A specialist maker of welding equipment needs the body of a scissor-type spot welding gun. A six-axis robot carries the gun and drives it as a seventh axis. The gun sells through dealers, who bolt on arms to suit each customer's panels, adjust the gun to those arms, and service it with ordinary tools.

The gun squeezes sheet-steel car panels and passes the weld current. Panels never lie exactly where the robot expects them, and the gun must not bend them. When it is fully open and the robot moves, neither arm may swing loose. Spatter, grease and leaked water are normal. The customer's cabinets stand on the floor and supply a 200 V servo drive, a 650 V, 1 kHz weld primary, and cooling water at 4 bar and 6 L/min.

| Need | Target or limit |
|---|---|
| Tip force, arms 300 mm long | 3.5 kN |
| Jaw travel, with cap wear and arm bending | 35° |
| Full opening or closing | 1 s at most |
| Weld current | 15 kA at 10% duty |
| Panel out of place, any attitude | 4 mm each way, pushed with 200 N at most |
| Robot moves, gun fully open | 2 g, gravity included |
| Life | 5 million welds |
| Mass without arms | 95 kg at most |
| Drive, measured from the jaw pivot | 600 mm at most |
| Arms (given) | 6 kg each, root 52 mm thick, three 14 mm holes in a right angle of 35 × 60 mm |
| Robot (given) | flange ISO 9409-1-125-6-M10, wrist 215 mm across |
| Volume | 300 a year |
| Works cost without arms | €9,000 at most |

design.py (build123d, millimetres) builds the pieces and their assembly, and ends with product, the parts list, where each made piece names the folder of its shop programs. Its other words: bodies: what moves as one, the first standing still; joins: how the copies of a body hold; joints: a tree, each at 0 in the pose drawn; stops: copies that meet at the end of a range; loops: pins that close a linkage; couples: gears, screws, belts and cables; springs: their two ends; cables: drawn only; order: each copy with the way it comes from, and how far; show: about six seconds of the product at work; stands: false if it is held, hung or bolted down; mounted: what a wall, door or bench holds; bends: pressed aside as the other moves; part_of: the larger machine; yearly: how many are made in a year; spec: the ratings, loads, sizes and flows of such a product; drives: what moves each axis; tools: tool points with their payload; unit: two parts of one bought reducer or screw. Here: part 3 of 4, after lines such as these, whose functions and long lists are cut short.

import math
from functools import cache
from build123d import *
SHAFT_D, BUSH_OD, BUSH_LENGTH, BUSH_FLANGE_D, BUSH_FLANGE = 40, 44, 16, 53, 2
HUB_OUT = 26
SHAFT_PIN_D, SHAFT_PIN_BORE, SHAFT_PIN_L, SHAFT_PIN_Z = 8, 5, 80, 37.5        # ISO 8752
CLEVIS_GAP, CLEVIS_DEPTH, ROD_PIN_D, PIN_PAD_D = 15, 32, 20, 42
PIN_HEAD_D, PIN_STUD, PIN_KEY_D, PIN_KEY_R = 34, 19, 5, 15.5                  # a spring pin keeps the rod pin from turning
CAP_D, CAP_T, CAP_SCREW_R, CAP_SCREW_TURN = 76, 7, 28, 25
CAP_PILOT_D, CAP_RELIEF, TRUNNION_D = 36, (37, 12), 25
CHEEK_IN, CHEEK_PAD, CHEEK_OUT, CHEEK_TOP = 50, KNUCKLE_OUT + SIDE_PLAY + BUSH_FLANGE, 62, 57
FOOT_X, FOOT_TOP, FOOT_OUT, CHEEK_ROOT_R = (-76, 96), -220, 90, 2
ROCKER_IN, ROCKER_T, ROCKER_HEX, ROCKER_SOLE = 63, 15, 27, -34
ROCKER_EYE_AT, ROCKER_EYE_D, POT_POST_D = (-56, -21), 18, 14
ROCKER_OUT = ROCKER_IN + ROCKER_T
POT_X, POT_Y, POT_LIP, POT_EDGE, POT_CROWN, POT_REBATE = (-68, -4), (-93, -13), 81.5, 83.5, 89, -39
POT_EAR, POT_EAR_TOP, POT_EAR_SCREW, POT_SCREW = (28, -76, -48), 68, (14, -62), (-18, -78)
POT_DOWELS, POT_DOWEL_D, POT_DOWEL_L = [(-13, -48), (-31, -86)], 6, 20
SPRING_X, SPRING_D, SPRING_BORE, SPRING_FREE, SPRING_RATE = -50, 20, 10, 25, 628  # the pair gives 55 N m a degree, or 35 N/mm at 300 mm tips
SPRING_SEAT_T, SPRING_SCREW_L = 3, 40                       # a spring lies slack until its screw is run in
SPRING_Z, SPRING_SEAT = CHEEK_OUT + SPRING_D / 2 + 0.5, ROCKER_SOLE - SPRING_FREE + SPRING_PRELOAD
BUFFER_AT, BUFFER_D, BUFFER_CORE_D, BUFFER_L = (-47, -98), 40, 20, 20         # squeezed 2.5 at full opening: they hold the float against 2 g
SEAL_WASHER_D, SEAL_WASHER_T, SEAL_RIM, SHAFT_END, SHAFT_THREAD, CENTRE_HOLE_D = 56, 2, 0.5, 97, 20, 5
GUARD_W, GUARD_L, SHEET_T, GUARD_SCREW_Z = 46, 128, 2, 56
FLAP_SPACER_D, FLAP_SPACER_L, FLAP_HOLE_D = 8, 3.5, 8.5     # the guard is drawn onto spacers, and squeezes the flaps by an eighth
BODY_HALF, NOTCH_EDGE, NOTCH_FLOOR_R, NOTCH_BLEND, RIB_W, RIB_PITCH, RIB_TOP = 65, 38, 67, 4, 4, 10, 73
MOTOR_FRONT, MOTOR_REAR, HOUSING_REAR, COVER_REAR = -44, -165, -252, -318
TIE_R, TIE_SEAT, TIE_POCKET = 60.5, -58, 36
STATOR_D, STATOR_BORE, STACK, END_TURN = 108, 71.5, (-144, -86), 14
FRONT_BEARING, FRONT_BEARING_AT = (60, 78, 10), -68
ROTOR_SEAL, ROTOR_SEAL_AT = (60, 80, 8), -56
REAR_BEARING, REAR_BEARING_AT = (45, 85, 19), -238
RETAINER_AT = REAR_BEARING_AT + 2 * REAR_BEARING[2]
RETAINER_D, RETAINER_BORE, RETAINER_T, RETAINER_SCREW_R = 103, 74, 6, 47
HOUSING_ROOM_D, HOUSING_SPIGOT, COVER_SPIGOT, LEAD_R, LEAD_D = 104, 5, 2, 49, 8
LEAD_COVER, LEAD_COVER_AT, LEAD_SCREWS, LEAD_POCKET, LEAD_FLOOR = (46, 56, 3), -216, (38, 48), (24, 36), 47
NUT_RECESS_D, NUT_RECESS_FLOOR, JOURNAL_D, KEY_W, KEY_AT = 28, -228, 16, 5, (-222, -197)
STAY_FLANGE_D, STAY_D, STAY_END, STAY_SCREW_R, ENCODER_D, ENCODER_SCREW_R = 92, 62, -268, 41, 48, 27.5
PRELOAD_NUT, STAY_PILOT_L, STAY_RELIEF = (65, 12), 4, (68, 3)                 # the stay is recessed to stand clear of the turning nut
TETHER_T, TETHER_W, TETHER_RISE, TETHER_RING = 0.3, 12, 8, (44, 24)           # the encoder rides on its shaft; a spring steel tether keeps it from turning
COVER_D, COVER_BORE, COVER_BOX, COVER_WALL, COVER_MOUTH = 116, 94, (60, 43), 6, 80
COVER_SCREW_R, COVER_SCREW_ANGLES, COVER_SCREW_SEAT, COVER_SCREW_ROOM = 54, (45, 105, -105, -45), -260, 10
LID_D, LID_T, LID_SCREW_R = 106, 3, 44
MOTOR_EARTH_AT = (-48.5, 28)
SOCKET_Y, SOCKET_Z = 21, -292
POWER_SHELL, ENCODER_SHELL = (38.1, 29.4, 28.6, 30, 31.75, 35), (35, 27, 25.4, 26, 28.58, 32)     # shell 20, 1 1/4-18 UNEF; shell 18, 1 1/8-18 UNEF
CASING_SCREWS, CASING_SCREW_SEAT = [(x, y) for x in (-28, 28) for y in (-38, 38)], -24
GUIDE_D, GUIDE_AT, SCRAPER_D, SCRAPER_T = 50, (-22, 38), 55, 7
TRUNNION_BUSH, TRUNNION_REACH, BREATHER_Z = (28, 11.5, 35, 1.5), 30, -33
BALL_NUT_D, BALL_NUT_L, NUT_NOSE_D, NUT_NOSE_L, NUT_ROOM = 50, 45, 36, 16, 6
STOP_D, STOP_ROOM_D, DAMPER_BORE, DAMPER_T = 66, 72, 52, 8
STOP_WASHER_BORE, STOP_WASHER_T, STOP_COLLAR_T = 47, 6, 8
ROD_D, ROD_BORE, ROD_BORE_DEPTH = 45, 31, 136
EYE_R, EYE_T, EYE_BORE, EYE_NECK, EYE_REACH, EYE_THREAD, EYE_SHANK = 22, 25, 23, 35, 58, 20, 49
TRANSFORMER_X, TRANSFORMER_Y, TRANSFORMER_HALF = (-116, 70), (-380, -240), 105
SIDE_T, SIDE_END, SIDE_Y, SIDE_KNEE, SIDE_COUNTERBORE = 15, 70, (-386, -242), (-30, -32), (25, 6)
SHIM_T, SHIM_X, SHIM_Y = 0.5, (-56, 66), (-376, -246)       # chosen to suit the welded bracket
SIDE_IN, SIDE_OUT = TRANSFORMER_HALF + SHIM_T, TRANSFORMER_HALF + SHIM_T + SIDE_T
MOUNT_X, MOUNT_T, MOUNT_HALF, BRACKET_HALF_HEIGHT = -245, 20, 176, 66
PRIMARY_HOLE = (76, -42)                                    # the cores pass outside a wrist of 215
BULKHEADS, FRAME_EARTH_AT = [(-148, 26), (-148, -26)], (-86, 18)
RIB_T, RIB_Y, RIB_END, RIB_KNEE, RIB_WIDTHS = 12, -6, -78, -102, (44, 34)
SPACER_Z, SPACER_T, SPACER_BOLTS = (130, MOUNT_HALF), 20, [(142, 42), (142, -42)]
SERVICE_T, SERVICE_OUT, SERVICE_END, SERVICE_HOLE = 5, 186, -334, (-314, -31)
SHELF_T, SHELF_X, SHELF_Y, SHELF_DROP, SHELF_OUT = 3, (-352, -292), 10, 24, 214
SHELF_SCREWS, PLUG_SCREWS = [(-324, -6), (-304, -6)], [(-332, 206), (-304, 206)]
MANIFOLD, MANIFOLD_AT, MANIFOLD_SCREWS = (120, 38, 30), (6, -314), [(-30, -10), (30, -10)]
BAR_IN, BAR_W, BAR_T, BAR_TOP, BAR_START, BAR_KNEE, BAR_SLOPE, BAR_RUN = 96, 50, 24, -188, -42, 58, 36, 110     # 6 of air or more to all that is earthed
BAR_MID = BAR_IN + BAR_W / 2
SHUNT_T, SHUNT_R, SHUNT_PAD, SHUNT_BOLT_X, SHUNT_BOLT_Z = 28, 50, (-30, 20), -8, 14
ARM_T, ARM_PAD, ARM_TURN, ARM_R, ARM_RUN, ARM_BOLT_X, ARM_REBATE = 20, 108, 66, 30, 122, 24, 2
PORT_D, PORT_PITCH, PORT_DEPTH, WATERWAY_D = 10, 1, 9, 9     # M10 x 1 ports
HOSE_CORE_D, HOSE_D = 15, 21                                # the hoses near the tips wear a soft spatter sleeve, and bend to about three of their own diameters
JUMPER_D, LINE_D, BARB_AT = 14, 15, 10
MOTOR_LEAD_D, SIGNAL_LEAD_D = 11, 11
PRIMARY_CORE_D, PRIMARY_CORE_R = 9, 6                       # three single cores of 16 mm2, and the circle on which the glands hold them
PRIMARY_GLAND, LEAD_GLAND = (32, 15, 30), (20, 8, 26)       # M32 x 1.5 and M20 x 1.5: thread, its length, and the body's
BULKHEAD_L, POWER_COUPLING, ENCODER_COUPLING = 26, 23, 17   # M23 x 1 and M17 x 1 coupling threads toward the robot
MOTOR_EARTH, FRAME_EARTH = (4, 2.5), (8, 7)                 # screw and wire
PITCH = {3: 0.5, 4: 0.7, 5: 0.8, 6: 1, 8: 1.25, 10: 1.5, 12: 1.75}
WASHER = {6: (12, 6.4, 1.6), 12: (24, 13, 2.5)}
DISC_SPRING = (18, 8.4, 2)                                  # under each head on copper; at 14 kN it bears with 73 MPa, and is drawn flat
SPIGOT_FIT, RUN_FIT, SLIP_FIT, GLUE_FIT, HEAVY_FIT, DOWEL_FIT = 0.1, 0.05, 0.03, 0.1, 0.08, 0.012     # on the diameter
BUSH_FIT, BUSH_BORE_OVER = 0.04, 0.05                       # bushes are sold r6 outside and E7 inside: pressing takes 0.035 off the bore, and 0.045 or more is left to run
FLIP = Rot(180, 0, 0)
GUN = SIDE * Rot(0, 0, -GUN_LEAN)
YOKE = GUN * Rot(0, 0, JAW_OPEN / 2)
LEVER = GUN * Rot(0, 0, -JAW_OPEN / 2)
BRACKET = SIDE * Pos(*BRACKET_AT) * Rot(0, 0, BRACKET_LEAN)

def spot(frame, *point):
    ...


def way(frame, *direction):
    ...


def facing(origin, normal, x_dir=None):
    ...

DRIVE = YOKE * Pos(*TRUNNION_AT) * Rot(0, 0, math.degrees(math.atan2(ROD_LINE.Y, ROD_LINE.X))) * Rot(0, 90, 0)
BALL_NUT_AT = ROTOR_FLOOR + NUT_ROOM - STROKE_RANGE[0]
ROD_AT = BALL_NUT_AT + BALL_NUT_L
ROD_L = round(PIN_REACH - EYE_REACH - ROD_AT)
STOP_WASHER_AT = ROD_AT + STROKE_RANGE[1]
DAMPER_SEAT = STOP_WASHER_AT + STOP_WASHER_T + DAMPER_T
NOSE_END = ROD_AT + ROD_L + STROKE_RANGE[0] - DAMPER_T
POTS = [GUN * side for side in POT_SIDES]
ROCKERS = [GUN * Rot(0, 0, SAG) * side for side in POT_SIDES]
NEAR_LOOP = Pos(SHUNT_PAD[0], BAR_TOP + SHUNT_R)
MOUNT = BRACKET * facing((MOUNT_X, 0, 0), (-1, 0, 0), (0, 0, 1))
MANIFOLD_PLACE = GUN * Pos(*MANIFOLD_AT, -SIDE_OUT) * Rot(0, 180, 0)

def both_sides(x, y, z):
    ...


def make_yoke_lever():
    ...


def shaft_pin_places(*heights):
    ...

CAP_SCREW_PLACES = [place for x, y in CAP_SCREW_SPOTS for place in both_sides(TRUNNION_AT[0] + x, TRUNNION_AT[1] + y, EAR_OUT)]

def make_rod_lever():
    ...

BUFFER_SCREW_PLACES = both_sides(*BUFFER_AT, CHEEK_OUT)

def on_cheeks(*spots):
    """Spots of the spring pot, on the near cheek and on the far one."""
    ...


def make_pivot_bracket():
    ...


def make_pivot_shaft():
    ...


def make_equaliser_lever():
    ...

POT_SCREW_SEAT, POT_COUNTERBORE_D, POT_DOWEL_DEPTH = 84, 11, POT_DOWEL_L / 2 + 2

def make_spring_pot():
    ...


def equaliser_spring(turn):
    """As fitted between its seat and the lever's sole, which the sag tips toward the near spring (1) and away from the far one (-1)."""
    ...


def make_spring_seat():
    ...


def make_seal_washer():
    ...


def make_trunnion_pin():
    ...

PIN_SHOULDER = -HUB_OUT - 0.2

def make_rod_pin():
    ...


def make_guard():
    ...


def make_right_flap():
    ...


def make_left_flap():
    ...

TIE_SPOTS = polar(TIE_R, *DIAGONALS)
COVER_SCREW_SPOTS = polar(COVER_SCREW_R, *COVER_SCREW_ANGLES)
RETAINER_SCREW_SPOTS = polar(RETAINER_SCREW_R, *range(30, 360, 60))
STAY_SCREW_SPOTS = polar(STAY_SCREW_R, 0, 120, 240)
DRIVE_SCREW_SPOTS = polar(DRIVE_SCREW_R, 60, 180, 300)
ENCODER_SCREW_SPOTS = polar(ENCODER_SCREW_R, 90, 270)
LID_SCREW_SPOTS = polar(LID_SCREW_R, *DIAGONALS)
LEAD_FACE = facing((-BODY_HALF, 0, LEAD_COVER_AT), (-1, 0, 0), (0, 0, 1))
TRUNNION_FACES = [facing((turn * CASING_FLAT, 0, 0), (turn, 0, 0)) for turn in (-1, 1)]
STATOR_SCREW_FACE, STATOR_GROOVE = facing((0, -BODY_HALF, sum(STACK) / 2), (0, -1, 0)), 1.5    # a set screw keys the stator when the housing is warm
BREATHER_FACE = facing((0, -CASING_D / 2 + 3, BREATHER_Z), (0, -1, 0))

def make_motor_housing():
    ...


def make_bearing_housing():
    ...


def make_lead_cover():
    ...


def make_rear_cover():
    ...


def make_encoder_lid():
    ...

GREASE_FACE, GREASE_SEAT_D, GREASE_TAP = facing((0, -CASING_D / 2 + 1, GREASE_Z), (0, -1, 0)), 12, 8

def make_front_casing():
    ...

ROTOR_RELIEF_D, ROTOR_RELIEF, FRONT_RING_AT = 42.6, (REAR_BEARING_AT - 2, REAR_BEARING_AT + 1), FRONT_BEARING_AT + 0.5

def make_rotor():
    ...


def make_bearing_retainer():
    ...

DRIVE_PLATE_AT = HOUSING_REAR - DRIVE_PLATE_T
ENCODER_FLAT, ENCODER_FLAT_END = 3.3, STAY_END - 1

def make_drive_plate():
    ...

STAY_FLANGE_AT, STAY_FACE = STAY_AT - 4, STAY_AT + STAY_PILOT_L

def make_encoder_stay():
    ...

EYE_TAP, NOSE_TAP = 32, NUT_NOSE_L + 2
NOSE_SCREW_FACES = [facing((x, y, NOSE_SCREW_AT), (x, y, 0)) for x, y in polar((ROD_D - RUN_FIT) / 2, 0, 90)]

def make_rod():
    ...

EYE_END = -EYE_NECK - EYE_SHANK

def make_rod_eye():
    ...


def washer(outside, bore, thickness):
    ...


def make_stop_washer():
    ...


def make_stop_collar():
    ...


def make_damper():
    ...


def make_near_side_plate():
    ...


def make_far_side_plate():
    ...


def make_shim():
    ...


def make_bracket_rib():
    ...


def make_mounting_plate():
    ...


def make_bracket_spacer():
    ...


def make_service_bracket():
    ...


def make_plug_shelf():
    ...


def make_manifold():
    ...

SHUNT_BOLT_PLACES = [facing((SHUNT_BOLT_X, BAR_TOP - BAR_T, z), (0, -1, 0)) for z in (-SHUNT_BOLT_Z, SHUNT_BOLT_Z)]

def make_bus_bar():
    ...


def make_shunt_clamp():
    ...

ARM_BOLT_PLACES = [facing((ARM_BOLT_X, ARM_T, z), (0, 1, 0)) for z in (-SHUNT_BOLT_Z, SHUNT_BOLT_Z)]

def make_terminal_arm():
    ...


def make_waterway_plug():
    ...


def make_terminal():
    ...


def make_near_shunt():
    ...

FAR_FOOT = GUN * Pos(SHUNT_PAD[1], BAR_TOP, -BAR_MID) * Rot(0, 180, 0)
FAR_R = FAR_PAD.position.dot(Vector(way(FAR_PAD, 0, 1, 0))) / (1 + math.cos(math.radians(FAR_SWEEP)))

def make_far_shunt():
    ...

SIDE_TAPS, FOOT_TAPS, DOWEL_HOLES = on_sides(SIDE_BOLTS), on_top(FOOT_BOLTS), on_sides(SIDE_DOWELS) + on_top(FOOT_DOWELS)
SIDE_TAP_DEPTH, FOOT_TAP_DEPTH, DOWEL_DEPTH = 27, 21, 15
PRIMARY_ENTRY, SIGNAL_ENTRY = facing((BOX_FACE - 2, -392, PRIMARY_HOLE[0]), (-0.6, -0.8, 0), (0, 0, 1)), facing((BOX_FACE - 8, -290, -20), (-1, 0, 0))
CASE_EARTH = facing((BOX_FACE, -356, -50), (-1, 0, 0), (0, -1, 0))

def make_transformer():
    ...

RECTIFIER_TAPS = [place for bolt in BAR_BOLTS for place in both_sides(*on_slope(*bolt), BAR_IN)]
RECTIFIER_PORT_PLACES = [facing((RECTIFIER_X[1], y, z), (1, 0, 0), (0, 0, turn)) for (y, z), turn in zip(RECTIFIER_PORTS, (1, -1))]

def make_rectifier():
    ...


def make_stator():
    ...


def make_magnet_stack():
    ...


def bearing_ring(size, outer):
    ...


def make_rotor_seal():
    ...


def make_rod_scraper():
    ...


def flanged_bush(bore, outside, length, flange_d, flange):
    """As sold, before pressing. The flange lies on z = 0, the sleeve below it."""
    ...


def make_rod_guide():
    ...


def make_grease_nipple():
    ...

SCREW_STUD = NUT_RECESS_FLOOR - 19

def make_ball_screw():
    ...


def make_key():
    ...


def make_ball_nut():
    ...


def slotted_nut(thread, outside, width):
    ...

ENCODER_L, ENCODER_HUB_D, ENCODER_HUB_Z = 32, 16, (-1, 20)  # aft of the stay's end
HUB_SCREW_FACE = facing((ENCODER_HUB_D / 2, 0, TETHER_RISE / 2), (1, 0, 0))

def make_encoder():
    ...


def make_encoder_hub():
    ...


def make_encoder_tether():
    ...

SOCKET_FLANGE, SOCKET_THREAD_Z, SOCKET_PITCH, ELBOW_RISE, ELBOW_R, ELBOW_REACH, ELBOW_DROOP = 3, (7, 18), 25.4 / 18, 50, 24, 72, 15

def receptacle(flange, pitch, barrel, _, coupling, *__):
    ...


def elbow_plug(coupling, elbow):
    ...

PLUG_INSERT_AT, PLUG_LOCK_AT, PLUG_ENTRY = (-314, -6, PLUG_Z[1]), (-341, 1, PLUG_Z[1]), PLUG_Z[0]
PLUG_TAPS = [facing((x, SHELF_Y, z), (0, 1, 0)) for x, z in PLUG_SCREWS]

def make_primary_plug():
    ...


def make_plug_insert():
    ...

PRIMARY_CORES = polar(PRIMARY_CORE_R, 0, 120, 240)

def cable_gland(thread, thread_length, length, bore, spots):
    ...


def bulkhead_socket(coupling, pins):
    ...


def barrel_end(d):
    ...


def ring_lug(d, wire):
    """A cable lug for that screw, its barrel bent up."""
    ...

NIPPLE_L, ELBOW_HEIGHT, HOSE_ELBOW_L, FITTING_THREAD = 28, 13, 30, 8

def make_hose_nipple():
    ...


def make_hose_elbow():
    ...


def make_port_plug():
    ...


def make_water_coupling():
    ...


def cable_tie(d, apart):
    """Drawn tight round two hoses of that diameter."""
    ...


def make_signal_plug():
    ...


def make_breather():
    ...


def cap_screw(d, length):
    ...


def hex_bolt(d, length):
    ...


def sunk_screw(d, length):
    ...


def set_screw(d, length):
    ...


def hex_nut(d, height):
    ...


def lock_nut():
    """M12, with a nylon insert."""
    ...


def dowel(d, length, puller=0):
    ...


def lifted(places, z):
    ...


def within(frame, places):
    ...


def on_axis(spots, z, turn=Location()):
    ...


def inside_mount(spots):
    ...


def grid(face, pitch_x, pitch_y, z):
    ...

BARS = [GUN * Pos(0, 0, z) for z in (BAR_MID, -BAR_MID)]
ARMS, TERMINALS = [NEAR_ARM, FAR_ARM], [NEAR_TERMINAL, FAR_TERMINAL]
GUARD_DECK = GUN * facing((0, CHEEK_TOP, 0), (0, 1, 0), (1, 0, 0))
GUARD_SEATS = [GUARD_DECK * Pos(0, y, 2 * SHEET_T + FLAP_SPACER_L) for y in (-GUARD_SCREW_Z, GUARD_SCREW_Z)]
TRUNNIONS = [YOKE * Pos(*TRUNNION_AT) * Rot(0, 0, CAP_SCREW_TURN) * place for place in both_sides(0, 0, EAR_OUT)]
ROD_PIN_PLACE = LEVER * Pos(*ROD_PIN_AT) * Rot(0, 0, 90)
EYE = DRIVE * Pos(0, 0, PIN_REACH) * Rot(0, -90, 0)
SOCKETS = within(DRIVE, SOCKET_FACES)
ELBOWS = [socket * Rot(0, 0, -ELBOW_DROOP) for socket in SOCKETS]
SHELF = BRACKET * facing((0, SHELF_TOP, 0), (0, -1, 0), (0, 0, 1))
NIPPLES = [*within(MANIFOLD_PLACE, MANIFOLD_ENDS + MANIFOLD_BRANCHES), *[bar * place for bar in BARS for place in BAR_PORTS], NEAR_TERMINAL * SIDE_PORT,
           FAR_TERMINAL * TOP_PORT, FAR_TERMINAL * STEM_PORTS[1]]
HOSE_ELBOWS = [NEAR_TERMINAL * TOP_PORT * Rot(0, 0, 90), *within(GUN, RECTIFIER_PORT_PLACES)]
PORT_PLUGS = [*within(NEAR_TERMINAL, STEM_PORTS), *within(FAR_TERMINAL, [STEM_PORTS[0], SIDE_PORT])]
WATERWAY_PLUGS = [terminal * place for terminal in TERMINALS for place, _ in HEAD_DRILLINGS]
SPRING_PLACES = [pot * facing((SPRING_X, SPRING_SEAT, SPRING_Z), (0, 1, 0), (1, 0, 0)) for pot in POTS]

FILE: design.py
BUFFERS = within(GUN, both_sides(*BUFFER_AT, CHEEK_IN - BUFFER_L))
SIDE_SEATS, FOOT_SEATS = lifted(within(GUN, SIDE_TAPS), SHIM_T + SIDE_T - SIDE_COUNTERBORE[1]), lifted(within(GUN, FOOT_TAPS), FOOT_TOP - TRANSFORMER_Y[1])
BAR_SEATS = lifted(within(GUN, RECTIFIER_TAPS), BAR_W)
SHUNT_SEATS, ARM_SEATS = [bar * place for bar in BARS for place in SHUNT_BOLT_PLACES], [arm * place for arm in ARMS for place in ARM_BOLT_PLACES]
ENCODER_PLACE = DRIVE * Pos(0, 0, STAY_END) * FLIP
NOSE_SCREWS = within(DRIVE * Pos(0, 0, ROD_AT), NOSE_SCREW_FACES)
MOTOR_EARTH_PLACE = DRIVE * facing((*MOTOR_EARTH_AT, HOUSING_REAR), (0, 0, -1), (0, -1, 0))
FRAME_EARTH_PLACES = [GUN * CASE_EARTH, MOUNT * facing((*FRAME_EARTH_AT, 0), (0, 0, -1), (1, 0, 0))]


# ---------------------------------------------------------------- hoses and leads, by their points in the product's frame
def station(frame, point, direction, body="frame"):
    return [body, tuple(spot(frame, *point)), way(frame, *direction)]


def leaves(frame, z, body="frame"):
    return station(frame, (0, 0, z), (0, 0, 1), body)


def enters(frame, z, body="frame"):
    return station(frame, (0, 0, z), (0, 0, -1), body)


def lead(d, finish, *stations):
    """A cable through stations; at a bare point it hangs on the frame, and runs on smoothly between its neighbours."""
    points = [Vector(s[1] if isinstance(s, list) else s) for s in stations]

    def tangent(k):
        before, after = points[k] - points[k - 1], points[k + 1] - points[k]
        return tuple((before.normalized() * after.length + after.normalized() * before.length).normalized())

    return {"d": d, "finish": finish, "through": [s if isinstance(s, list) else ["frame", s, tangent(k)] for k, s in enumerate(stations)]}


PALE, BLUE, SOOT = "#a9a797 rubber", "#3f6590 rubber", "#34373b rubber"
SUPPLY, RETURN, *BRANCHES = NIPPLES[:6]
NEAR_BAR_IN, NEAR_BAR_OUT, FAR_BAR_OUT, FAR_BAR_IN, NEAR_TERMINAL_OUT, FAR_TERMINAL_OUT, FAR_TERMINAL_IN = NIPPLES[6:]
NEAR_TERMINAL_IN, RECTIFIER_IN, RECTIFIER_OUT = [place * facing((0, 0, ELBOW_HEIGHT), (1, 0, 0)) for place in HOSE_ELBOWS]
PLUG_TAILS = [place * facing((0, 0, ELBOW_RISE + ELBOW_R), (1, 0, 0)) for place in ELBOWS]
GLAND, *LEAD_GLANDS = inside_mount([PRIMARY_HOLE, *BULKHEADS])
BULKHEAD_PLACES = [MOUNT * Pos(x, y, MOUNT_T) for x, y in BULKHEADS]
SERVICE_GLAND = BRACKET * Pos(*SERVICE_HOLE, SERVICE_OUT - SERVICE_T) * FLIP
LINE_TIE = facing((-334, -134, 190), (-0.3, 0.82, 0.49), (0.94, 0.34, 0))
COUPLINGS = [LINE_TIE * Pos(x, 0, z) for x, z in ((LINE_D / 2, -22), (-LINE_D / 2, -28))]
SIGNAL_PLUG = facing((-308, -142, 194), (-0.4, 0.8, -0.45))
HOSE_TIES = [facing((255, -57, 98), (-0.05, 0.87, 0.49), (0.96, -0.08, 0.24)), facing((236, -151, 45), (0.76, 0.65, 0), (0.65, -0.76, 0))]


def tied(tie, side, toward, d=HOSE_CORE_D):
    return station(tie, (side * d / 2, 0, 0), (0, 0, toward))


def stator_lead(d, finish, y, side):
    """From the winding, through the lead hole at y, to the upper (1) or the lower (-1) socket."""
    run = [(-46, y, STACK[0] - END_TURN), (-LEAD_R, y, RETAINER_AT + 6), (-LEAD_R, y, STAY_FLANGE_AT)]
    return lead(d, finish, *[station(DRIVE, point, (0, 0, -1), "actuator") for point in run],
                station(DRIVE, (5 - COVER_BOX[0], side * (SOCKET_Y - 4), SOCKET_Z + 4), (-0.4, side * 0.6, -0.7), "actuator"))


def through_plate(k):
    """The last stations of a servo lead: in at its gland, and on to the back of its socket."""
    return enters(LEAD_GLANDS[k], LEAD_GLAND[2]), leaves(BULKHEAD_PLACES[k], -LEAD_GLAND[1])


def primary_core(x, y):
    """From the transformer, through the mounting plate and round a quarter turn to the plug."""
    inner, outer = GLAND * Pos(x, y), SERVICE_GLAND * Pos(x, y)
    turn = MOUNT_X - MOUNT_T - SERVICE_HOLE[0]
    return lead(PRIMARY_CORE_D, SOOT, leaves(GUN * PRIMARY_ENTRY * Pos(x, -y), 0), enters(inner, PRIMARY_GLAND[2]), enters(inner, -MOUNT_T),
                enters(outer, SERVICE_OUT - SERVICE_T - PRIMARY_HOLE[0] - turn), enters(outer, SERVICE_OUT - SERVICE_T - PLUG_ENTRY))


CABLES = [
    # cooling water, in and out
    lead(LINE_D, BLUE, leaves(COUPLINGS[0], 0), tied(LINE_TIE, 1, 1, LINE_D), (-368, -39, 225), (-404, 54, 251), (-390, 172, 320), (-318, 223, 417),
         (-250, 229, 435), (-191, 231, 426), (-135, 237, 388),
         (-120, 259, 290), (-193, 272, 238), (-269, 182, 194), (-234, 139, 162), enters(SUPPLY, BARB_AT)),
    lead(LINE_D, SOOT, leaves(COUPLINGS[1], 0), tied(LINE_TIE, -1, 1, LINE_D), (-388, -38, 226), (-418, 51, 255), (-390, 145, 349), (-291, 189, 431),
         (-206, 215, 452), (-133, 244, 421), (-82, 258, 348),
         (-33, 257, 261), (51, 234, 157), (69, 177, 91), (33, 146, 71), enters(RETURN, BARB_AT)),
    # through the bus bars and the rectifier
    lead(HOSE_D, PALE, leaves(BRANCHES[3], BARB_AT), (-169, 231, 141), (-233, 215, 198), (-295, 132, 236), (-331, 35, 258), (-304, -43, 258), (-238, -92, 236),
         enters(NEAR_BAR_IN, BARB_AT)),
    lead(JUMPER_D, PALE, leaves(NEAR_BAR_OUT, BARB_AT), (107, -100, 64), (140, -62, 85), (140, -26, 102), enters(RECTIFIER_IN, BARB_AT)),
    lead(JUMPER_D, PALE, leaves(RECTIFIER_OUT, BARB_AT), (102, 70, 39), (91, 92, 46), enters(FAR_BAR_IN, BARB_AT)),
    lead(JUMPER_D, PALE, leaves(FAR_BAR_OUT, BARB_AT), (-175, 144, 227), (-171, 219, 211), (-101, 243, 146), (-81, 208, 110), enters(BRANCHES[1], BARB_AT)),
    # through the two terminals
    lead(JUMPER_D, "#8d7659 rubber", leaves(BRANCHES[2], BARB_AT), (-114, 252, 141), (-172, 287, 212), (-273, 245, 294), (-299, 195, 383), (-261, 201, 423),
         (-192, 195, 437), enters(FAR_TERMINAL_IN, BARB_AT)),
    lead(HOSE_D, "#9fabad rubber", leaves(FAR_TERMINAL_OUT, BARB_AT), (-81, 85, 482), (-12, 94, 440), (63, 108, 397), (127, 97, 299), (183, 74, 208),
         (233, 24, 159), tied(HOSE_TIES[0], 1, -1), (271, -114, 63), tied(HOSE_TIES[1], 1, -1), (206, -204, 84), (194, -232, 148), (195, -211, 191),
         enters(NEAR_TERMINAL_IN, BARB_AT)),
    lead(HOSE_D, PALE, leaves(NEAR_TERMINAL_OUT, BARB_AT), (96, -172, 178), (69, -160, 217), (77, -95, 236), (122, -61, 140), (132, -116, 94), (154, -153, 62),
         tied(HOSE_TIES[1], -1, 1), (254, -108, 55), tied(HOSE_TIES[0], -1, 1), (224, 11, 144), (164, 59, 205), (112, 159, 241), (-22, 266, 310),
         (-28, 173, 388), (-7, 165, 413), (5, 161, 447), (-43, 148, 504), (-99, 139, 471), (-104, 158, 393), (-70, 226, 272), (-43, 253, 160), (-50, 218, 103),
         enters(BRANCHES[0], BARB_AT)),
    # motor power and encoder
    lead(MOTOR_LEAD_D, SOOT, leaves(PLUG_TAILS[0], ELBOW_REACH, "actuator"), (-375, -134, 425), (-351, -112, 358), (-328, -65, 301), (-303, -11, 281),
         (-267, 73, 261), (-229, 151, 187), (-266, 153, 126),
         *through_plate(0)),
    lead(MOTOR_LEAD_D, SOOT, leaves(PLUG_TAILS[1], ELBOW_REACH, "actuator"), (-380, -85, 390), (-365, -53, 339), (-345, 2, 258), (-321, 111, 221), (-263, 200, 163),
         (-243, 181, 91), (-281, 152, 61),
         *through_plate(1)),
    # inside the actuator: phases, thermal protector, earth and encoder
    stator_lead(5, "orange plastic", 1.2, 1), stator_lead(2, "white plastic", -2.6, -1),
    lead(MOTOR_EARTH[1], "green plastic", leaves(MOTOR_EARTH_PLACE * barrel_end(MOTOR_EARTH[0]), 0, "actuator"),
         station(DRIVE, (5 - COVER_BOX[0], SOCKET_Y + 3, SOCKET_Z + 6), (-0.6, 0, -0.8), "actuator")),
    lead(4, "grey plastic", station(DRIVE, (-17, -17, SOCKET_Z), (-1, -0.3, 0), "actuator"),
         station(DRIVE, (5 - COVER_BOX[0], -SOCKET_Y, SOCKET_Z), (-1, 0, 0), "actuator")),
    # transformer: earth strap to the bracket, thermostat and pickup, and the primary
    lead(FRAME_EARTH[1], "#5d6266 plastic", *[end(place * barrel_end(FRAME_EARTH[0]), 0) for end, place in zip((leaves, enters), FRAME_EARTH_PLACES)]),
    lead(SIGNAL_LEAD_D, "#4c5458 rubber", leaves(GUN * SIGNAL_ENTRY, 0), (-292, -11, 169), (-323, -81, 172), enters(SIGNAL_PLUG, 0)),
    *[primary_core(x, y) for x, y in PRIMARY_CORES],
]

if __name__ == "__main__":
    pivot_bush, trunnion_bush = flanged_bush(SHAFT_D, BUSH_OD, BUSH_LENGTH, BUSH_FLANGE_D, BUSH_FLANGE), flanged_bush(TRUNNION_D, *TRUNNION_BUSH)
    rear_inner, rear_outer = bearing_ring(REAR_BEARING, False), bearing_ring(REAR_BEARING, True)
    rear_bearings = [DRIVE * Pos(0, 0, REAR_BEARING_AT + k * REAR_BEARING[2]) for k in (0, 1)]
    rib, bus_bar, clamp, arm, terminal = make_bracket_rib(), make_bus_bar(), make_shunt_clamp(), make_terminal_arm(), make_terminal()
    rocker, seal_washer, spring_seat, pot, trunnion_pin, damper = (make_equaliser_lever(), make_seal_washer(), make_spring_seat(), make_spring_pot(),
                                                                   make_trunnion_pin(), make_damper())
    shaft_pin, shaft_nut, pot_dowel = washer(SHAFT_PIN_D + HEAVY_FIT, SHAFT_PIN_BORE, SHAFT_PIN_L), slotted_nut(SHAFT_THREAD, 32, 6), dowel(POT_DOWEL_D + DOWEL_FIT, POT_DOWEL_L)
    spring_screw, spring_nut = set_screw(10, SPRING_SCREW_L), hex_nut(10, 5)
    buffer, buffer_core, buffer_screw = washer(BUFFER_D, BUFFER_CORE_D, BUFFER_L), washer(BUFFER_CORE_D, 8, BUFFER_L), sunk_screw(8, 25)
    washer_6, washer_12, disc_spring = washer(*WASHER[6]), washer(*WASHER[12]), washer(*DISC_SPRING)
    nipple, hose_elbow, port_plug, waterway_plug = make_hose_nipple(), make_hose_elbow(), make_port_plug(), make_waterway_plug()
    dowel_10, cap_fixing, guard_bolt = dowel(10, 30, 6), sunk_screw(6, 20), hex_bolt(6, 20)
    coupling, hose_tie = make_water_coupling(), cable_tie(HOSE_D, HOSE_CORE_D)
    gland, lead_gland = cable_gland(*PRIMARY_GLAND, PRIMARY_CORE_D, PRIMARY_CORES), cable_gland(*LEAD_GLAND, MOTOR_LEAD_D, [(0, 0)])
    shim, flap_spacer, nose_screw, frame_lug = make_shim(), washer(FLAP_SPACER_D, 6.2, FLAP_SPACER_L), set_screw(4, 4), ring_lug(*FRAME_EARTH)
    side_z, flap_squeeze = SIDE_IN + SIDE_T / 2, (2 * SHEET_T - FLAP_SPACER_L) / 3
    assembly = Compound(children=[
        MOUNT * make_mounting_plate(),  # Mounting plate-1
        GUN * Pos(0, 0, side_z) * make_near_side_plate(),  # Near side plate-1
        GUN * Pos(0, 0, -side_z) * make_far_side_plate(),  # Far side plate-1
        *[BRACKET * Pos(0, RIB_Y + RIB_T / 2, turn * SIDE_OUT) * Rot(turn * 90, 0, 0) * rib for turn in (1, -1)],  # Bracket rib
        GUN * make_transformer(),  # Transformer-1
        GUN * make_rectifier(),  # Rectifier-1

        *[GUN * Pos(0, 0, z) * shim for z in (TRANSFORMER_HALF, -SIDE_IN)],  # Shim
        *[place * washer_12 for place in SIDE_SEATS],  # Side washer
        *[place * cap_screw(12, 35) for place in lifted(SIDE_SEATS, WASHER[12][2])],  # Side bolt
        *[place * frame_lug for place in FRAME_EARTH_PLACES],  # Frame earth lug
        *[place * cap_screw(FRAME_EARTH[0], 16) for place in lifted(FRAME_EARTH_PLACES, FRAME_EARTH[0] / 5)],  # Frame earth screw
        *[GUN * place * dowel_10 for place in lifted(DOWEL_HOLES, -DOWEL_DEPTH)],  # Dowel
        GUN * make_pivot_bracket(),  # Pivot bracket-1
        *[place * washer_12 for place in FOOT_SEATS],  # Foot washer
        *[place * cap_screw(12, 40) for place in lifted(FOOT_SEATS, WASHER[12][2])],  # Foot bolt
        *[place * buffer for place in BUFFERS],  # Opening buffer
        *[place * buffer_core for place in BUFFERS],  # Buffer core
        *[GUN * place * buffer_screw for place in BUFFER_SCREW_PLACES],  # Buffer screw
        *[GUN * place * FLIP * pivot_bush for place in both_sides(0, 0, CHEEK_PAD)],  # Pivot bush
        *[LEVER * place * pivot_bush for place in both_sides(0, 0, HUB_OUT)],  # Pivot bush
        YOKE * make_yoke_lever(),  # Yoke lever-1
        LEVER * make_rod_lever(),  # Rod lever-1
        YOKE * make_pivot_shaft(),  # Pivot shaft-1
        *[YOKE * place * shaft_pin for place in lifted(shaft_pin_places(SHAFT_PIN_L / 2), -SHAFT_PIN_L)],  # Shaft pin
        *[place * rocker for place in lifted(ROCKERS, ROCKER_IN)],  # Equaliser lever
        *[place * seal_washer for place in lifted(ROCKERS, ROCKER_OUT)],  # Seal washer
        *[place * Pos(0, 0, 6 * k) * shaft_nut for place in lifted(ROCKERS, ROCKER_OUT + SEAL_WASHER_T) for k in (0, 1)],  # Shaft nut
        SPRING_PLACES[0] * equaliser_spring(1),  # Equaliser spring-1
        SPRING_PLACES[1] * equaliser_spring(-1),  # Counter spring-1
        *[place * spring_seat for place in SPRING_PLACES],  # Spring seat
        *[place * FLIP * spring_screw for place in lifted(SPRING_PLACES, -SPRING_SEAT_T - SPRING_SCREW_L)],  # Spring screw
        *[place * FLIP * spring_nut for place in lifted(SPRING_PLACES, POT_Y[0] - SPRING_SEAT)],  # Spring screw nut
        *[place * pot for place in POTS],  # Spring pot
        *[GUN * place * pot_dowel for place in lifted(on_cheeks(*POT_DOWELS), -POT_DOWEL_L / 2)],  # Pot dowel
        *[place * Pos(x, y, POT_SCREW_SEAT) * cap_screw(6, 35) for place in POTS for x, y in (ROCKER_EYE_AT, POT_SCREW)],  # Pot screw
        *[place * Pos(*POT_EAR_SCREW, POT_EAR_TOP) * cap_screw(8, 16) for place in POTS],  # Pot ear screw
        GUARD_DECK * make_guard(),  # Guard-1
        GUARD_DECK * Pos(0, 0, SHEET_T + FLAP_SPACER_L) * make_guard(),  # Guard-2
        GUARD_DECK * Pos(0, 0, SHEET_T - flap_squeeze) * make_right_flap(),  # Right flap-1
        GUARD_DECK * Pos(0, 0, 2 * (SHEET_T - flap_squeeze)) * Rot(0, 0, 180) * make_left_flap(),  # Left flap-1
        *[GUARD_DECK * Pos(0, y, SHEET_T) * flap_spacer for y in (-GUARD_SCREW_Z, GUARD_SCREW_Z)],  # Flap spacer
        *[place * washer_6 for place in GUARD_SEATS],  # Guard washer
        *[place * guard_bolt for place in lifted(GUARD_SEATS, WASHER[6][2])],  # Guard bolt
        *[place * trunnion_pin for place in TRUNNIONS],  # Trunnion pin
        *[YOKE * place * cap_fixing for place in lifted(CAP_SCREW_PLACES, CAP_T)],  # Trunnion screw
        ROD_PIN_PLACE * make_rod_pin(),  # Rod pin-1
        ROD_PIN_PLACE * Pos(0, 0, PIN_SHOULDER) * FLIP * washer_12,  # Pin washer-1
        ROD_PIN_PLACE * Pos(0, 0, PIN_SHOULDER - 2.5) * FLIP * lock_nut(),  # Pin nut-1
        ROD_PIN_PLACE * Pos(PIN_KEY_R, 0, CLEVIS_GAP + 1) * washer(PIN_KEY_D + HEAVY_FIT, 3, 16),  # Pin key-1
        DRIVE * make_front_casing(),  # Front casing-1
        *[DRIVE * place * trunnion_bush for place in TRUNNION_FACES],  # Trunnion bush
        DRIVE * make_rod_guide(),  # Rod guide-1
        DRIVE * Pos(0, 0, GUIDE_AT[1]) * make_rod_scraper(),  # Rod scraper-1
        DRIVE * BREATHER_FACE * make_breather(),  # Breather-1
        DRIVE * GREASE_FACE * make_grease_nipple(),  # Grease nipple-1
        *[DRIVE * Pos(0, 0, z) * damper for z in (DAMPER_SEAT - DAMPER_T, NOSE_END)],  # Damper
        DRIVE * Pos(0, 0, STOP_WASHER_AT) * make_stop_washer(),  # Stop washer-1
        *[place * cap_screw(8, 35) for place in on_axis(CASING_SCREWS, CASING_SCREW_SEAT)],  # Casing screw
        DRIVE * make_motor_housing(),  # Motor housing-1
        *[place * cap_screw(6, 120) for place in on_axis(TIE_SPOTS, TIE_SEAT)],  # Tie screw
        DRIVE * make_stator(),  # Stator-1
        DRIVE * STATOR_SCREW_FACE * Pos(0, 0, STATOR_D / 2 - STATOR_GROOVE + 12 - BODY_HALF) * set_screw(6, 12),  # Stator screw-1
        DRIVE * Pos(0, 0, FRONT_RING_AT) * bearing_ring(FRONT_BEARING, True),  # Front bearing outer ring-1
        DRIVE * Pos(0, 0, FRONT_RING_AT) * bearing_ring(FRONT_BEARING, False),  # Front bearing inner ring-1
        DRIVE * Pos(0, 0, ROTOR_SEAL_AT) * make_rotor_seal(),  # Rotor seal-1
        DRIVE * make_bearing_housing(),  # Bearing housing-1
        *[place * rear_outer for place in rear_bearings],  # Rear bearing outer ring
        *[place * rear_inner for place in rear_bearings],  # Rear bearing inner ring
        DRIVE * Pos(0, 0, RETAINER_AT) * make_bearing_retainer(),  # Bearing retainer-1
        *[place * cap_screw(4, 16) for place in on_axis(RETAINER_SCREW_SPOTS, RETAINER_AT + RETAINER_T)],  # Retainer screw
        DRIVE * LEAD_FACE * make_lead_cover(),  # Lead cover-1
        *[place * cap_screw(3, 8) for place in grid(DRIVE * LEAD_FACE, *LEAD_SCREWS, LEAD_COVER[2])],  # Lead cover screw
        DRIVE * make_rotor(),  # Rotor-1
        DRIVE * make_magnet_stack(),  # Magnet stack-1
        DRIVE * Pos(0, 0, REAR_BEARING_AT) * FLIP * slotted_nut(REAR_BEARING[0], *PRELOAD_NUT),  # Preload nut-1
        DRIVE * make_ball_screw(),  # Ball screw-1
        DRIVE * make_key(),  # Key-1
        DRIVE * Pos(0, 0, NUT_RECESS_FLOOR) * FLIP * washer_12,  # Clamp washer-1
        DRIVE * Pos(0, 0, NUT_RECESS_FLOOR - 2.5) * FLIP * lock_nut(),  # Clamp nut-1
        DRIVE * make_drive_plate(),  # Drive plate-1
        *[place * cap_screw(3, 8) for place in on_axis(DRIVE_SCREW_SPOTS, DRIVE_PLATE_AT, FLIP)],  # Drive plate screw
        DRIVE * make_encoder_stay(),  # Encoder stay-1
        *[place * cap_screw(4, 12) for place in on_axis(STAY_SCREW_SPOTS, STAY_FLANGE_AT, FLIP)],  # Stay screw
        ENCODER_PLACE * make_encoder(),  # Encoder-1
        ENCODER_PLACE * make_encoder_hub(),  # Encoder hub-1
        ENCODER_PLACE * make_encoder_tether(),  # Encoder tether-1
        ENCODER_PLACE * HUB_SCREW_FACE * Pos(0, 0, ENCODER_FLAT + 4 - ENCODER_HUB_D / 2) * set_screw(3, 4),  # Hub screw-1
        *[place * cap_screw(3, 6) for place in on_axis(ENCODER_SCREW_SPOTS, STAY_END - TETHER_T, FLIP)],  # Encoder screw
        MOTOR_EARTH_PLACE * ring_lug(*MOTOR_EARTH),  # Motor earth lug-1
        MOTOR_EARTH_PLACE * Pos(0, 0, MOTOR_EARTH[0] / 5) * cap_screw(MOTOR_EARTH[0], 8),  # Motor earth screw-1
        DRIVE * make_rear_cover(),  # Rear cover-1
        *[place * cap_screw(4, 16) for place in on_axis(COVER_SCREW_SPOTS, COVER_SCREW_SEAT, FLIP)],  # Cover screw
        DRIVE * Pos(0, 0, COVER_REAR - LID_T) * make_encoder_lid(),  # Encoder lid-1
        *[place * cap_screw(3, 8) for place in on_axis(LID_SCREW_SPOTS, COVER_REAR - LID_T, FLIP)],  # Lid screw
        SOCKETS[0] * receptacle(*POWER_SHELL),  # Motor socket-1
        SOCKETS[1] * receptacle(*ENCODER_SHELL),  # Encoder socket-1
        *[place * cap_screw(3, 8) for face, pitch in zip(SOCKETS, (POWER_SHELL[1], ENCODER_SHELL[1])) for place in grid(face, pitch, pitch, SOCKET_FLANGE)],  # Socket screw
        ELBOWS[0] * elbow_plug(*POWER_SHELL[4:]),  # Elbow plug-1
        ELBOWS[1] * elbow_plug(*ENCODER_SHELL[4:]),  # Encoder plug-1
        DRIVE * Pos(0, 0, BALL_NUT_AT) * make_ball_nut(),  # Ball nut-1
        DRIVE * Pos(0, 0, ROD_AT) * make_rod(),  # Rod-1
        *[place * nose_screw for place in lifted(NOSE_SCREWS, 4 - (ROD_D - RUN_FIT - NUT_NOSE_D) / 2)],  # Nose screw
        DRIVE * Pos(0, 0, ROD_AT + ROD_L) * make_stop_collar(),  # Stop collar-1
        DRIVE * Pos(0, 0, ROD_AT + ROD_L + STOP_COLLAR_T) * hex_nut(EYE_THREAD, 10),  # Eye nut-1
        EYE * make_rod_eye(),  # Rod eye-1
        EYE * Pos(0, 0, -EYE_T / 2) * washer(EYE_BORE + BUSH_FIT, ROD_PIN_D + BUSH_BORE_OVER, EYE_T),  # Eye bush-1
        *[place * bus_bar for place in BARS],  # Bus bar
        *[place * disc_spring for place in BAR_SEATS + SHUNT_SEATS + ARM_SEATS],  # Contact washer
        *[place * cap_screw(8, 70) for place in lifted(BAR_SEATS, DISC_SPRING[2])],  # Bus bar bolt
        GUN * NEAR_LOOP * Pos(0, 0, BAR_MID) * make_near_shunt(),  # Near shunt-1
        FAR_FOOT * Pos(0, FAR_R) * make_far_shunt(),  # Far shunt-1
        *[bar * facing((SHUNT_BOLT_X, BAR_TOP + SHUNT_T, 0), (0, 1, 0), (1, 0, 0)) * clamp for bar in BARS],  # Shunt clamp
        *[place * facing((ARM_BOLT_X, -SHUNT_T, 0), (0, -1, 0), (1, 0, 0)) * clamp for place in ARMS],  # Shunt clamp
        *[place * cap_screw(8, 65) for place in lifted(SHUNT_SEATS, DISC_SPRING[2])],  # Shunt bolt
        *[place * cap_screw(8, 60) for place in lifted(ARM_SEATS, DISC_SPRING[2])],  # Terminal arm bolt
        *[place * arm for place in ARMS],  # Terminal arm
        *[place * terminal for place in TERMINALS],  # Terminal
        *[place * waterway_plug for place in WATERWAY_PLUGS],  # Waterway plug
        *[place * port_plug for place in PORT_PLUGS],  # Port plug
        MANIFOLD_PLACE * make_manifold(),  # Manifold-1
        *[MANIFOLD_PLACE * Pos(x, y, MANIFOLD[2]) * cap_screw(6, 40) for x, y in MANIFOLD_SCREWS],  # Manifold screw
        *[place * nipple for place in NIPPLES],  # Hose nipple
        *[place * hose_elbow for place in HOSE_ELBOWS],  # Hose elbow
        MOUNT * Pos(0, 0, MOUNT_T) * make_bracket_spacer(),  # Bracket spacer-1
        MOUNT * Pos(0, 0, MOUNT_T + SPACER_T) * make_service_bracket(),  # Service bracket-1
        *[MOUNT * Pos(x, y, MOUNT_T + SPACER_T + SERVICE_T) * cap_screw(8, 40) for x, y in SPACER_BOLTS],  # Service bolt
        SHELF * make_plug_shelf(),  # Plug shelf-1
        *[BRACKET * Pos(x, y, SERVICE_OUT + SHELF_T) * cap_screw(5, 8) for x, y in SHELF_SCREWS],  # Shelf screw
        BRACKET * make_primary_plug(),  # Primary plug-1
        BRACKET * Pos(*PLUG_INSERT_AT) * make_plug_insert(),  # Plug insert-1
        BRACKET * Pos(*PLUG_LOCK_AT) * Pos(0, 0, 23) * cap_screw(6, 35),  # Plug lock screw-1
        *[BRACKET * place * cap_screw(4, 12) for place in lifted(PLUG_TAPS, SHELF_T)],  # Plug screw
        *[place * gland for place in (GLAND, SERVICE_GLAND)],  # Cable gland
        *[place * lead_gland for place in LEAD_GLANDS],  # Lead gland
        BULKHEAD_PLACES[0] * bulkhead_socket(POWER_COUPLING, 6),  # Bulkhead socket-1
        BULKHEAD_PLACES[1] * bulkhead_socket(ENCODER_COUPLING, 12),  # Encoder bulkhead-1
        COUPLINGS[0] * coupling,  # Supply coupling-1
        COUPLINGS[1] * coupling,  # Return coupling-1
        SIGNAL_PLUG * make_signal_plug(),  # Signal plug-1
        *[place * hose_tie for place in HOSE_TIES],  # Hose tie
        LINE_TIE * cable_tie(LINE_D, LINE_D),  # Line tie-1
    ])


# ---------------------------------------------------------------- product
def copies(name, count, first=1):
    return [f"{name}-{k}" for k in range(first, first + count)]


def made(name, material, finish, **more):
    return {name: {"folder": name.lower().replace(" ", "_"), "material": material, "finish": finish, **more}}


def bought(name, what, finish=None, **more):
    return {name: {"bought": what, **({"finish": finish} if finish else {}), **more}}


def thread(male, d, pitch, place, z0, z1):
    return {"male": male, "d": d, "pitch": pitch, "from": tuple(spot(place, 0, 0, z0)), "to": tuple(spot(place, 0, 0, z1))}


def taps(d, places, depth, pitch=None):
    return [thread(False, d, pitch or PITCH[d], place, 0, -depth) for place in places]


def put(names, frame=None, travel=60, direction=(0, 0, 1)):
    """One step of the assembly: the copies come in against that direction of the frame."""
    step = {"put": [names] if isinstance(names, str) else names}
    return {**step, "from": way(frame, *direction), "travel": travel} if frame else step


def each(name, places, travel=60, first=1):
    return [put(copy, place, travel) for copy, place in zip(copies(name, len(places), first), places)]


OWN = Location()
CAST, ALLOY, BAR_STEEL, TEAL, COPPER, BLACK = "#8f9092 paint", "aluminium", "steel", "#1f7f92 paint", "copper", "blackened steel"
PLATE = "aluminium 5052-H32"
TRANSFORMER = "welding transformer with rectifier, 650 V 1 kHz to 9.8 V, 66 to 1, 100 kVA, water cooled, with thermostat, secondary bonded to the earthed case"
MOTOR = "frameless servo motor 200 V 1 kW 1500 rpm 6.4 Nm, with thermal protector: wound stator and two magnet rings"
BALL_SCREW = "ball screw 25 x 5 with nut of 6 loaded turns, 24 kN dynamic, 42 kN static, ends machined"
ENCODER = "absolute multi-turn encoder 48 mm without battery, hollow shaft 8, spring tether, 5 V serial"
BUFFER = "round rubber buffer 40 x 20, NBR 90 Shore A on a steel core tapped M8"
DIE_SPRING = f"die spring JIS B 5012 extra heavy {SPRING_D}x{SPRING_FREE}, {SPRING_RATE} N/mm, free length {SPRING_FREE}"
REAR_PAIR, FRONT_RACE = "angular contact ball bearing 7209B-2RS, sealed and greased for life, 45x85x19", "ball bearing 6812-2RS, sealed and greased for life, 60x78x10"
PLUG = "primary power plug 690 V 150 A, two poles and earth"
FITTING = [thread(True, PORT_D, PORT_PITCH, OWN, 0, -FITTING_THREAD)]
# Screws are set with thread locker, pipe threads with sealant, and the actuator's covers with liquid gasket
SCREWS = {"Side bolt": "M12x35", "Foot bolt": "M12x40", "Pot ear screw": "M8x16", "Casing screw": "M8x35", "Tie screw": "M6x120", "Retainer screw": "M4x16",
          "Drive plate screw": "M3x8", "Stay screw": "M4x12", "Encoder screw": "M3x6", "Cover screw": "M4x16", "Bus bar bolt": "M8x70", "Shunt bolt": "M8x65",
          "Terminal arm bolt": "M8x60", "Manifold screw": "M6x40", "Service bolt": "M8x40", "Shelf screw": "M5x8", "Plug lock screw": "M6x35", "Plug screw": "M4x12",
          "Frame earth screw": "M8x16", "Motor earth screw": "M4x8"}
BRIGHT_SCREWS = {"Pot screw": "M6x35", "Lead cover screw": "M3x8", "Lid screw": "M3x8", "Socket screw": "M3x8"}


def entry_thread(d, length, _):
    return [thread(True, d, 1.5, OWN, 0, -length)]


def coupling_thread(male, shell):
    return [thread(male, shell[4], SOCKET_PITCH, OWN, *SOCKET_THREAD_Z)]


PIECES = {
    **made("Mounting plate", PLATE, TEAL), **made("Near side plate", PLATE, TEAL), **made("Far side plate", PLATE, TEAL),
    **made("Bracket rib", PLATE, TEAL), **made("Bracket spacer", "mild steel S235", "#3c4a48 paint"), **made("Service bracket", "mild steel S235", "#474c50 paint"),
    **made("Plug shelf", "mild steel S235", "zinc steel"), **made("Shim", "stainless steel 304", "stainless steel"),
    **made("Spring seat", "free-cutting steel 11SMnPb30", BLACK),
    # these three are ordered from the foundry heat treated to T6; the grade is named without its temper
    **made("Pivot bracket", "aluminium A356", CAST), **made("Yoke lever", "aluminium A356", CAST), **made("Rod lever", "aluminium A356", CAST),
    **made("Pivot shaft", "alloy steel 42CrMo4", BAR_STEEL), **made("Equaliser lever", "steel C45", "zinc steel"), **made("Spring pot", "steel C45", BLACK),
    **made("Seal washer", "phenolic laminate", "#7a3a32 plastic"), **made("Trunnion pin", "alloy steel 42CrMo4", BAR_STEEL),
    **made("Rod pin", "alloy steel 42CrMo4", BAR_STEEL),
    **made("Guard", "galvanised steel DX51D", "zinc steel"), **made("Right flap", "silicone", "#e2e0d2 rubber"), **made("Left flap", "silicone", "#e2e0d2 rubber"),
    **made("Front casing", "aluminium 6061-T6", ALLOY), **made("Motor housing", "aluminium 6063-T6", ALLOY), **made("Bearing housing", "aluminium 6063-T6", ALLOY),
    **made("Rear cover", "aluminium 6061-T6", ALLOY), **made("Encoder lid", "aluminium 5052-H32", ALLOY),
    **made("Lead cover", "stainless steel 304", "stainless steel"),
    **made("Rotor", "alloy steel 42CrMo4", BAR_STEEL, threads=[thread(True, REAR_BEARING[0], 1.5, OWN, HOUSING_REAR, ROTOR_RELIEF[0])]),
    **made("Bearing retainer", "mild steel S235", BLACK), **made("Drive plate", "free-cutting steel 11SMnPb30", BAR_STEEL),
    **made("Encoder stay", "aluminium 6061-T6", ALLOY), **made("Stop washer", "alloy steel 42CrMo4", BLACK), **made("Damper", "rubber NBR", "black rubber"),
    **made("Stop collar", "alloy steel 42CrMo4", BLACK),
    **made("Rod", "alloy steel 42CrMo4", "chrome", threads=[thread(False, NUT_NOSE_D, 1.5, OWN, 0, NOSE_TAP),
                                                            thread(False, EYE_THREAD, 1.5, OWN, ROD_L, ROD_L - EYE_TAP)]),
    **made("Rod eye", "steel C45", BLACK, threads=[thread(True, EYE_THREAD, 1.5, Rot(0, 90, 0), EYE_END, -EYE_NECK - 3)]),
    **made("Bus bar", "copper", "#7a5646 paint"), **made("Shunt clamp", "mild steel S235", COPPER), **made("Terminal arm", "copper", COPPER),
    **made("Terminal", "copper", COPPER), **made("Waterway plug", "copper", COPPER),
    **made("Manifold", "brass C360", "brass"),
    **{name: {"bought": f"ISO4762 {size}"} for name, size in SCREWS.items()},
    **{name: {"bought": f"ISO4762 {size}", "finish": "zinc steel"} for name, size in BRIGHT_SCREWS.items()},
    **bought("Side washer", "ISO7089 M12"), **bought("Foot washer", "ISO7089 M12"), **bought("Guard washer", "ISO7089 M6"),
    **bought("Contact washer", "conical spring washer DIN 6796 M8, 8.4x18x2", BLACK, material="steel"),
    **bought("Dowel", "pull dowel ISO 8735 10x30", BAR_STEEL, material="steel"), **bought("Pin key", "spring pin ISO 8752 5x16", BLACK, material="steel"),
    **bought("Shaft pin", f"spring pin ISO 8752 {SHAFT_PIN_D}x{SHAFT_PIN_L}", BLACK, material="steel"), **bought("Pot dowel", f"ISO2338 {POT_DOWEL_D}x{POT_DOWEL_L}"),
    **bought("Opening buffer", BUFFER, "black rubber", material="rubber NBR"), **bought("Buffer screw", "ISO10642 M8x25", BLACK),
    **bought("Buffer core", BUFFER, BAR_STEEL, material="steel", threads=[thread(False, 8, PITCH[8], OWN, BUFFER_L, 0)]),
    **bought("Grease nipple", "grease nipple DIN 71412 A M6x1", "zinc steel", material="steel", threads=[thread(True, 6, PITCH[6], OWN, 0, -5.5)]),
    **bought("Stator screw", "ISO4026 M6x12"), **bought("Nose screw", "ISO4026 M4x4"), **bought("Hub screw", "ISO4026 M3x4"),
    **bought("Spring screw", f"ISO4026 M10x{SPRING_SCREW_L}"), **bought("Spring screw nut", "ISO4035 M10"),
    **bought("Guard bolt", "ISO4017 M6x20"), **bought("Flap spacer", "spacer sleeve 6.2x8x3.5", "zinc steel", material="steel"),
    **bought("Trunnion screw", "ISO10642 M6x20", BLACK), **bought("Pin washer", "ISO7089 M12"), **bought("Pin nut", "ISO10511 M12x1.25"),
    **bought("Clamp washer", "ISO7089 M12"), **bought("Clamp nut", "ISO10511 M12"),
    **bought("Frame earth lug", "earth ring lug M8 for 16 mm2, bent", COPPER, material="copper"),
    **bought("Motor earth lug", "earth ring lug M4 for 1.5 mm2, bent", COPPER, material="copper"),
    **bought("Eye nut", "ISO4035 M20x1.5"), **bought("Key", "parallel key DIN 6885 B 5x5x25", BAR_STEEL, material="steel"),
    **bought("Shaft nut", "slotted lock nut KM4, M20x1", BAR_STEEL, material="steel", threads=[thread(False, SHAFT_THREAD, 1, OWN, 0, 6)]),
    **bought("Preload nut", "self-locking slotted nut GUK9 with nylon insert, M45x1.5", BAR_STEEL, material="steel",
             threads=[thread(False, REAR_BEARING[0], 1.5, OWN, 0, PRELOAD_NUT[1])]),
    **bought("Transformer", TRANSFORMER, "#7d8489 paint", grams=17000,
             threads=taps(12, SIDE_TAPS, SIDE_TAP_DEPTH) + taps(12, FOOT_TAPS, FOOT_TAP_DEPTH) + taps(8, [CASE_EARTH], 18)),
    **bought("Rectifier", TRANSFORMER, "#4a3d36 paint", grams=5000,
             threads=taps(8, RECTIFIER_TAPS, 22) + taps(PORT_D, RECTIFIER_PORT_PLACES, PORT_DEPTH, PORT_PITCH)),
    **bought("Near shunt", "laminated copper shunt 50 x 28, ends pressed, long", "#a98455 paint", material="copper"),
    **bought("Far shunt", "laminated copper shunt 50 x 28, ends pressed, short", "#a98455 paint", material="copper"),
    **bought("Pivot bush", "self-lubricating flanged plain bush 40x44x16", "bronze", material="bronze"),
    **bought("Trunnion bush", "self-lubricating flanged plain bush 25x28x11.5", "bronze", material="bronze"),
    **bought("Rod guide", "self-lubricating plain bush 45x50x60, with grease hole and ring groove", "bronze", material="bronze"),
    **bought("Eye bush", "self-lubricating plain bush 20x23x25", "bronze", material="bronze"),
    **bought("Rod scraper", "rod scraper 45x55x7/10, NBR in a steel case", "black rubber", material="rubber NBR"),
    **bought("Rotor seal", "shaft seal 60x80x8 with garter spring", "black rubber", material="rubber NBR"),
    **bought("Equaliser spring", f"{DIE_SPRING}, near", "brown paint", material="spring steel", grams=30),
    **bought("Counter spring", f"{DIE_SPRING}, far", "brown paint", material="spring steel", grams=30),
    **bought("Stator", MOTOR, COPPER, grams=2600), **bought("Magnet stack", MOTOR, "nickel", grams=270),
    **bought("Front bearing outer ring", FRONT_RACE, BAR_STEEL, grams=65),
    **bought("Front bearing inner ring", FRONT_RACE, BAR_STEEL, grams=40),
    **bought("Rear bearing outer ring", REAR_PAIR, BAR_STEEL, grams=280),
    **bought("Rear bearing inner ring", REAR_PAIR, BAR_STEEL, grams=140),
    **bought("Ball screw", BALL_SCREW, BAR_STEEL, material="steel", threads=[thread(True, 12, 1.75, OWN, SCREW_STUD, NUT_RECESS_FLOOR + 2)]),
    **bought("Ball nut", BALL_SCREW, BAR_STEEL, material="steel", threads=[thread(True, NUT_NOSE_D, 1.5, OWN, BALL_NUT_L, BALL_NUT_L + NUT_NOSE_L)]),
    **bought("Encoder", ENCODER, "black plastic", grams=140), **bought("Encoder hub", ENCODER, BAR_STEEL, grams=20, threads=taps(3, [HUB_SCREW_FACE], 4)),
    **bought("Encoder tether", ENCODER, "stainless steel", material="stainless spring steel 301", flexible=True),
    **bought("Motor socket", "box receptacle MS3102A20-4P, four poles, 500 V 23 A", "#33363a paint", grams=45, threads=coupling_thread(True, POWER_SHELL)),
    **bought("Elbow plug", "elbow plug MS3108B20-4S with cable clamp, 500 V 23 A", "#26282c paint", grams=170, threads=coupling_thread(False, POWER_SHELL)),
    **bought("Encoder socket", "box receptacle MS3102A18-1P, ten poles, for 5 V signals", "#33363a paint", grams=35, threads=coupling_thread(True, ENCODER_SHELL)),
    **bought("Encoder plug", "elbow plug MS3108B18-1S with cable clamp, for 5 V signals", "#26282c paint", grams=130, threads=coupling_thread(False, ENCODER_SHELL)),
    **bought("Primary plug", PLUG, "#2a54b8 plastic", grams=380, threads=taps(4, PLUG_TAPS, 11) + taps(6, [Pos(*PLUG_LOCK_AT)], 14)),
    **bought("Plug insert", PLUG, "#ddd9bd plastic", grams=4),
    **bought("Cable gland", "cable gland M32x1.5, long thread, with a seal for three cores of 9", "black plastic", grams=40, threads=entry_thread(*PRIMARY_GLAND)),

    **bought("Lead gland", "cable gland M20x1.5 for 7 to 13", "black plastic", grams=15, threads=entry_thread(*LEAD_GLAND)),
    **bought("Bulkhead socket", "panel socket M23, six poles, keyed, on M20x1.5, servo supply 200 V 20 A", "nickel", grams=70, threads=entry_thread(*LEAD_GLAND)),
    **bought("Encoder bulkhead", "panel socket M17, twelve poles, keyed, on M20x1.5, for 5 V signals", "nickel", grams=45, threads=entry_thread(*LEAD_GLAND)),
    **bought("Supply coupling", "quick coupling for 9 mm push-on hose, blue sleeve", "#4a78c0 plastic", material="brass"),
    **bought("Return coupling", "quick coupling for 9 mm push-on hose", "nickel", material="brass"),
    **bought("Hose tie", "cable tie 4.8 x 200", "black plastic", material="PA6"), **bought("Line tie", "cable tie 4.8 x 160", "black plastic", material="PA6"),
    **bought("Signal plug", "signal plug, four poles, keyed, 24 V 3 A", "white plastic", grams=10),
    **bought("Hose nipple", "hose nipple M10x1 for 9 mm push-on hose, which takes no clamp", "brass", material="brass", threads=FITTING),
    **bought("Hose elbow", "hose elbow M10x1 for 9 mm push-on hose, which takes no clamp", "brass", material="brass", threads=FITTING),
    **bought("Port plug", "pipe plug DIN 906 M10x1", "brass", material="brass", threads=FITTING),
    **bought("Breather", "sintered breather M10x1", "bronze", material="bronze", threads=FITTING),
}

NEAR, FAR, ABOVE, RIGHT = (0, 0, 1), (0, 0, -1), (0, 1, 0), (1, 0, 0)
FORE, AFT = (0, 0, 1), (0, 0, -1)


def terminal_steps(k):
    return [put(f"Terminal arm-{k}"), put(f"Terminal-{k}", TERMINALS[k - 1]), *each("Waterway plug", WATERWAY_PLUGS[3 * k - 3:3 * k], 20, 3 * k - 2),
            *each("Port plug", PORT_PLUGS[2 * k - 2:2 * k], 20, 2 * k - 1), put(f"Hose nipple-{10 + k}", NIPPLES[9 + k], 20),
            put("Hose elbow-1", HOSE_ELBOWS[0], 20) if k == 1 else put("Hose nipple-13", FAR_TERMINAL_IN, 20)]
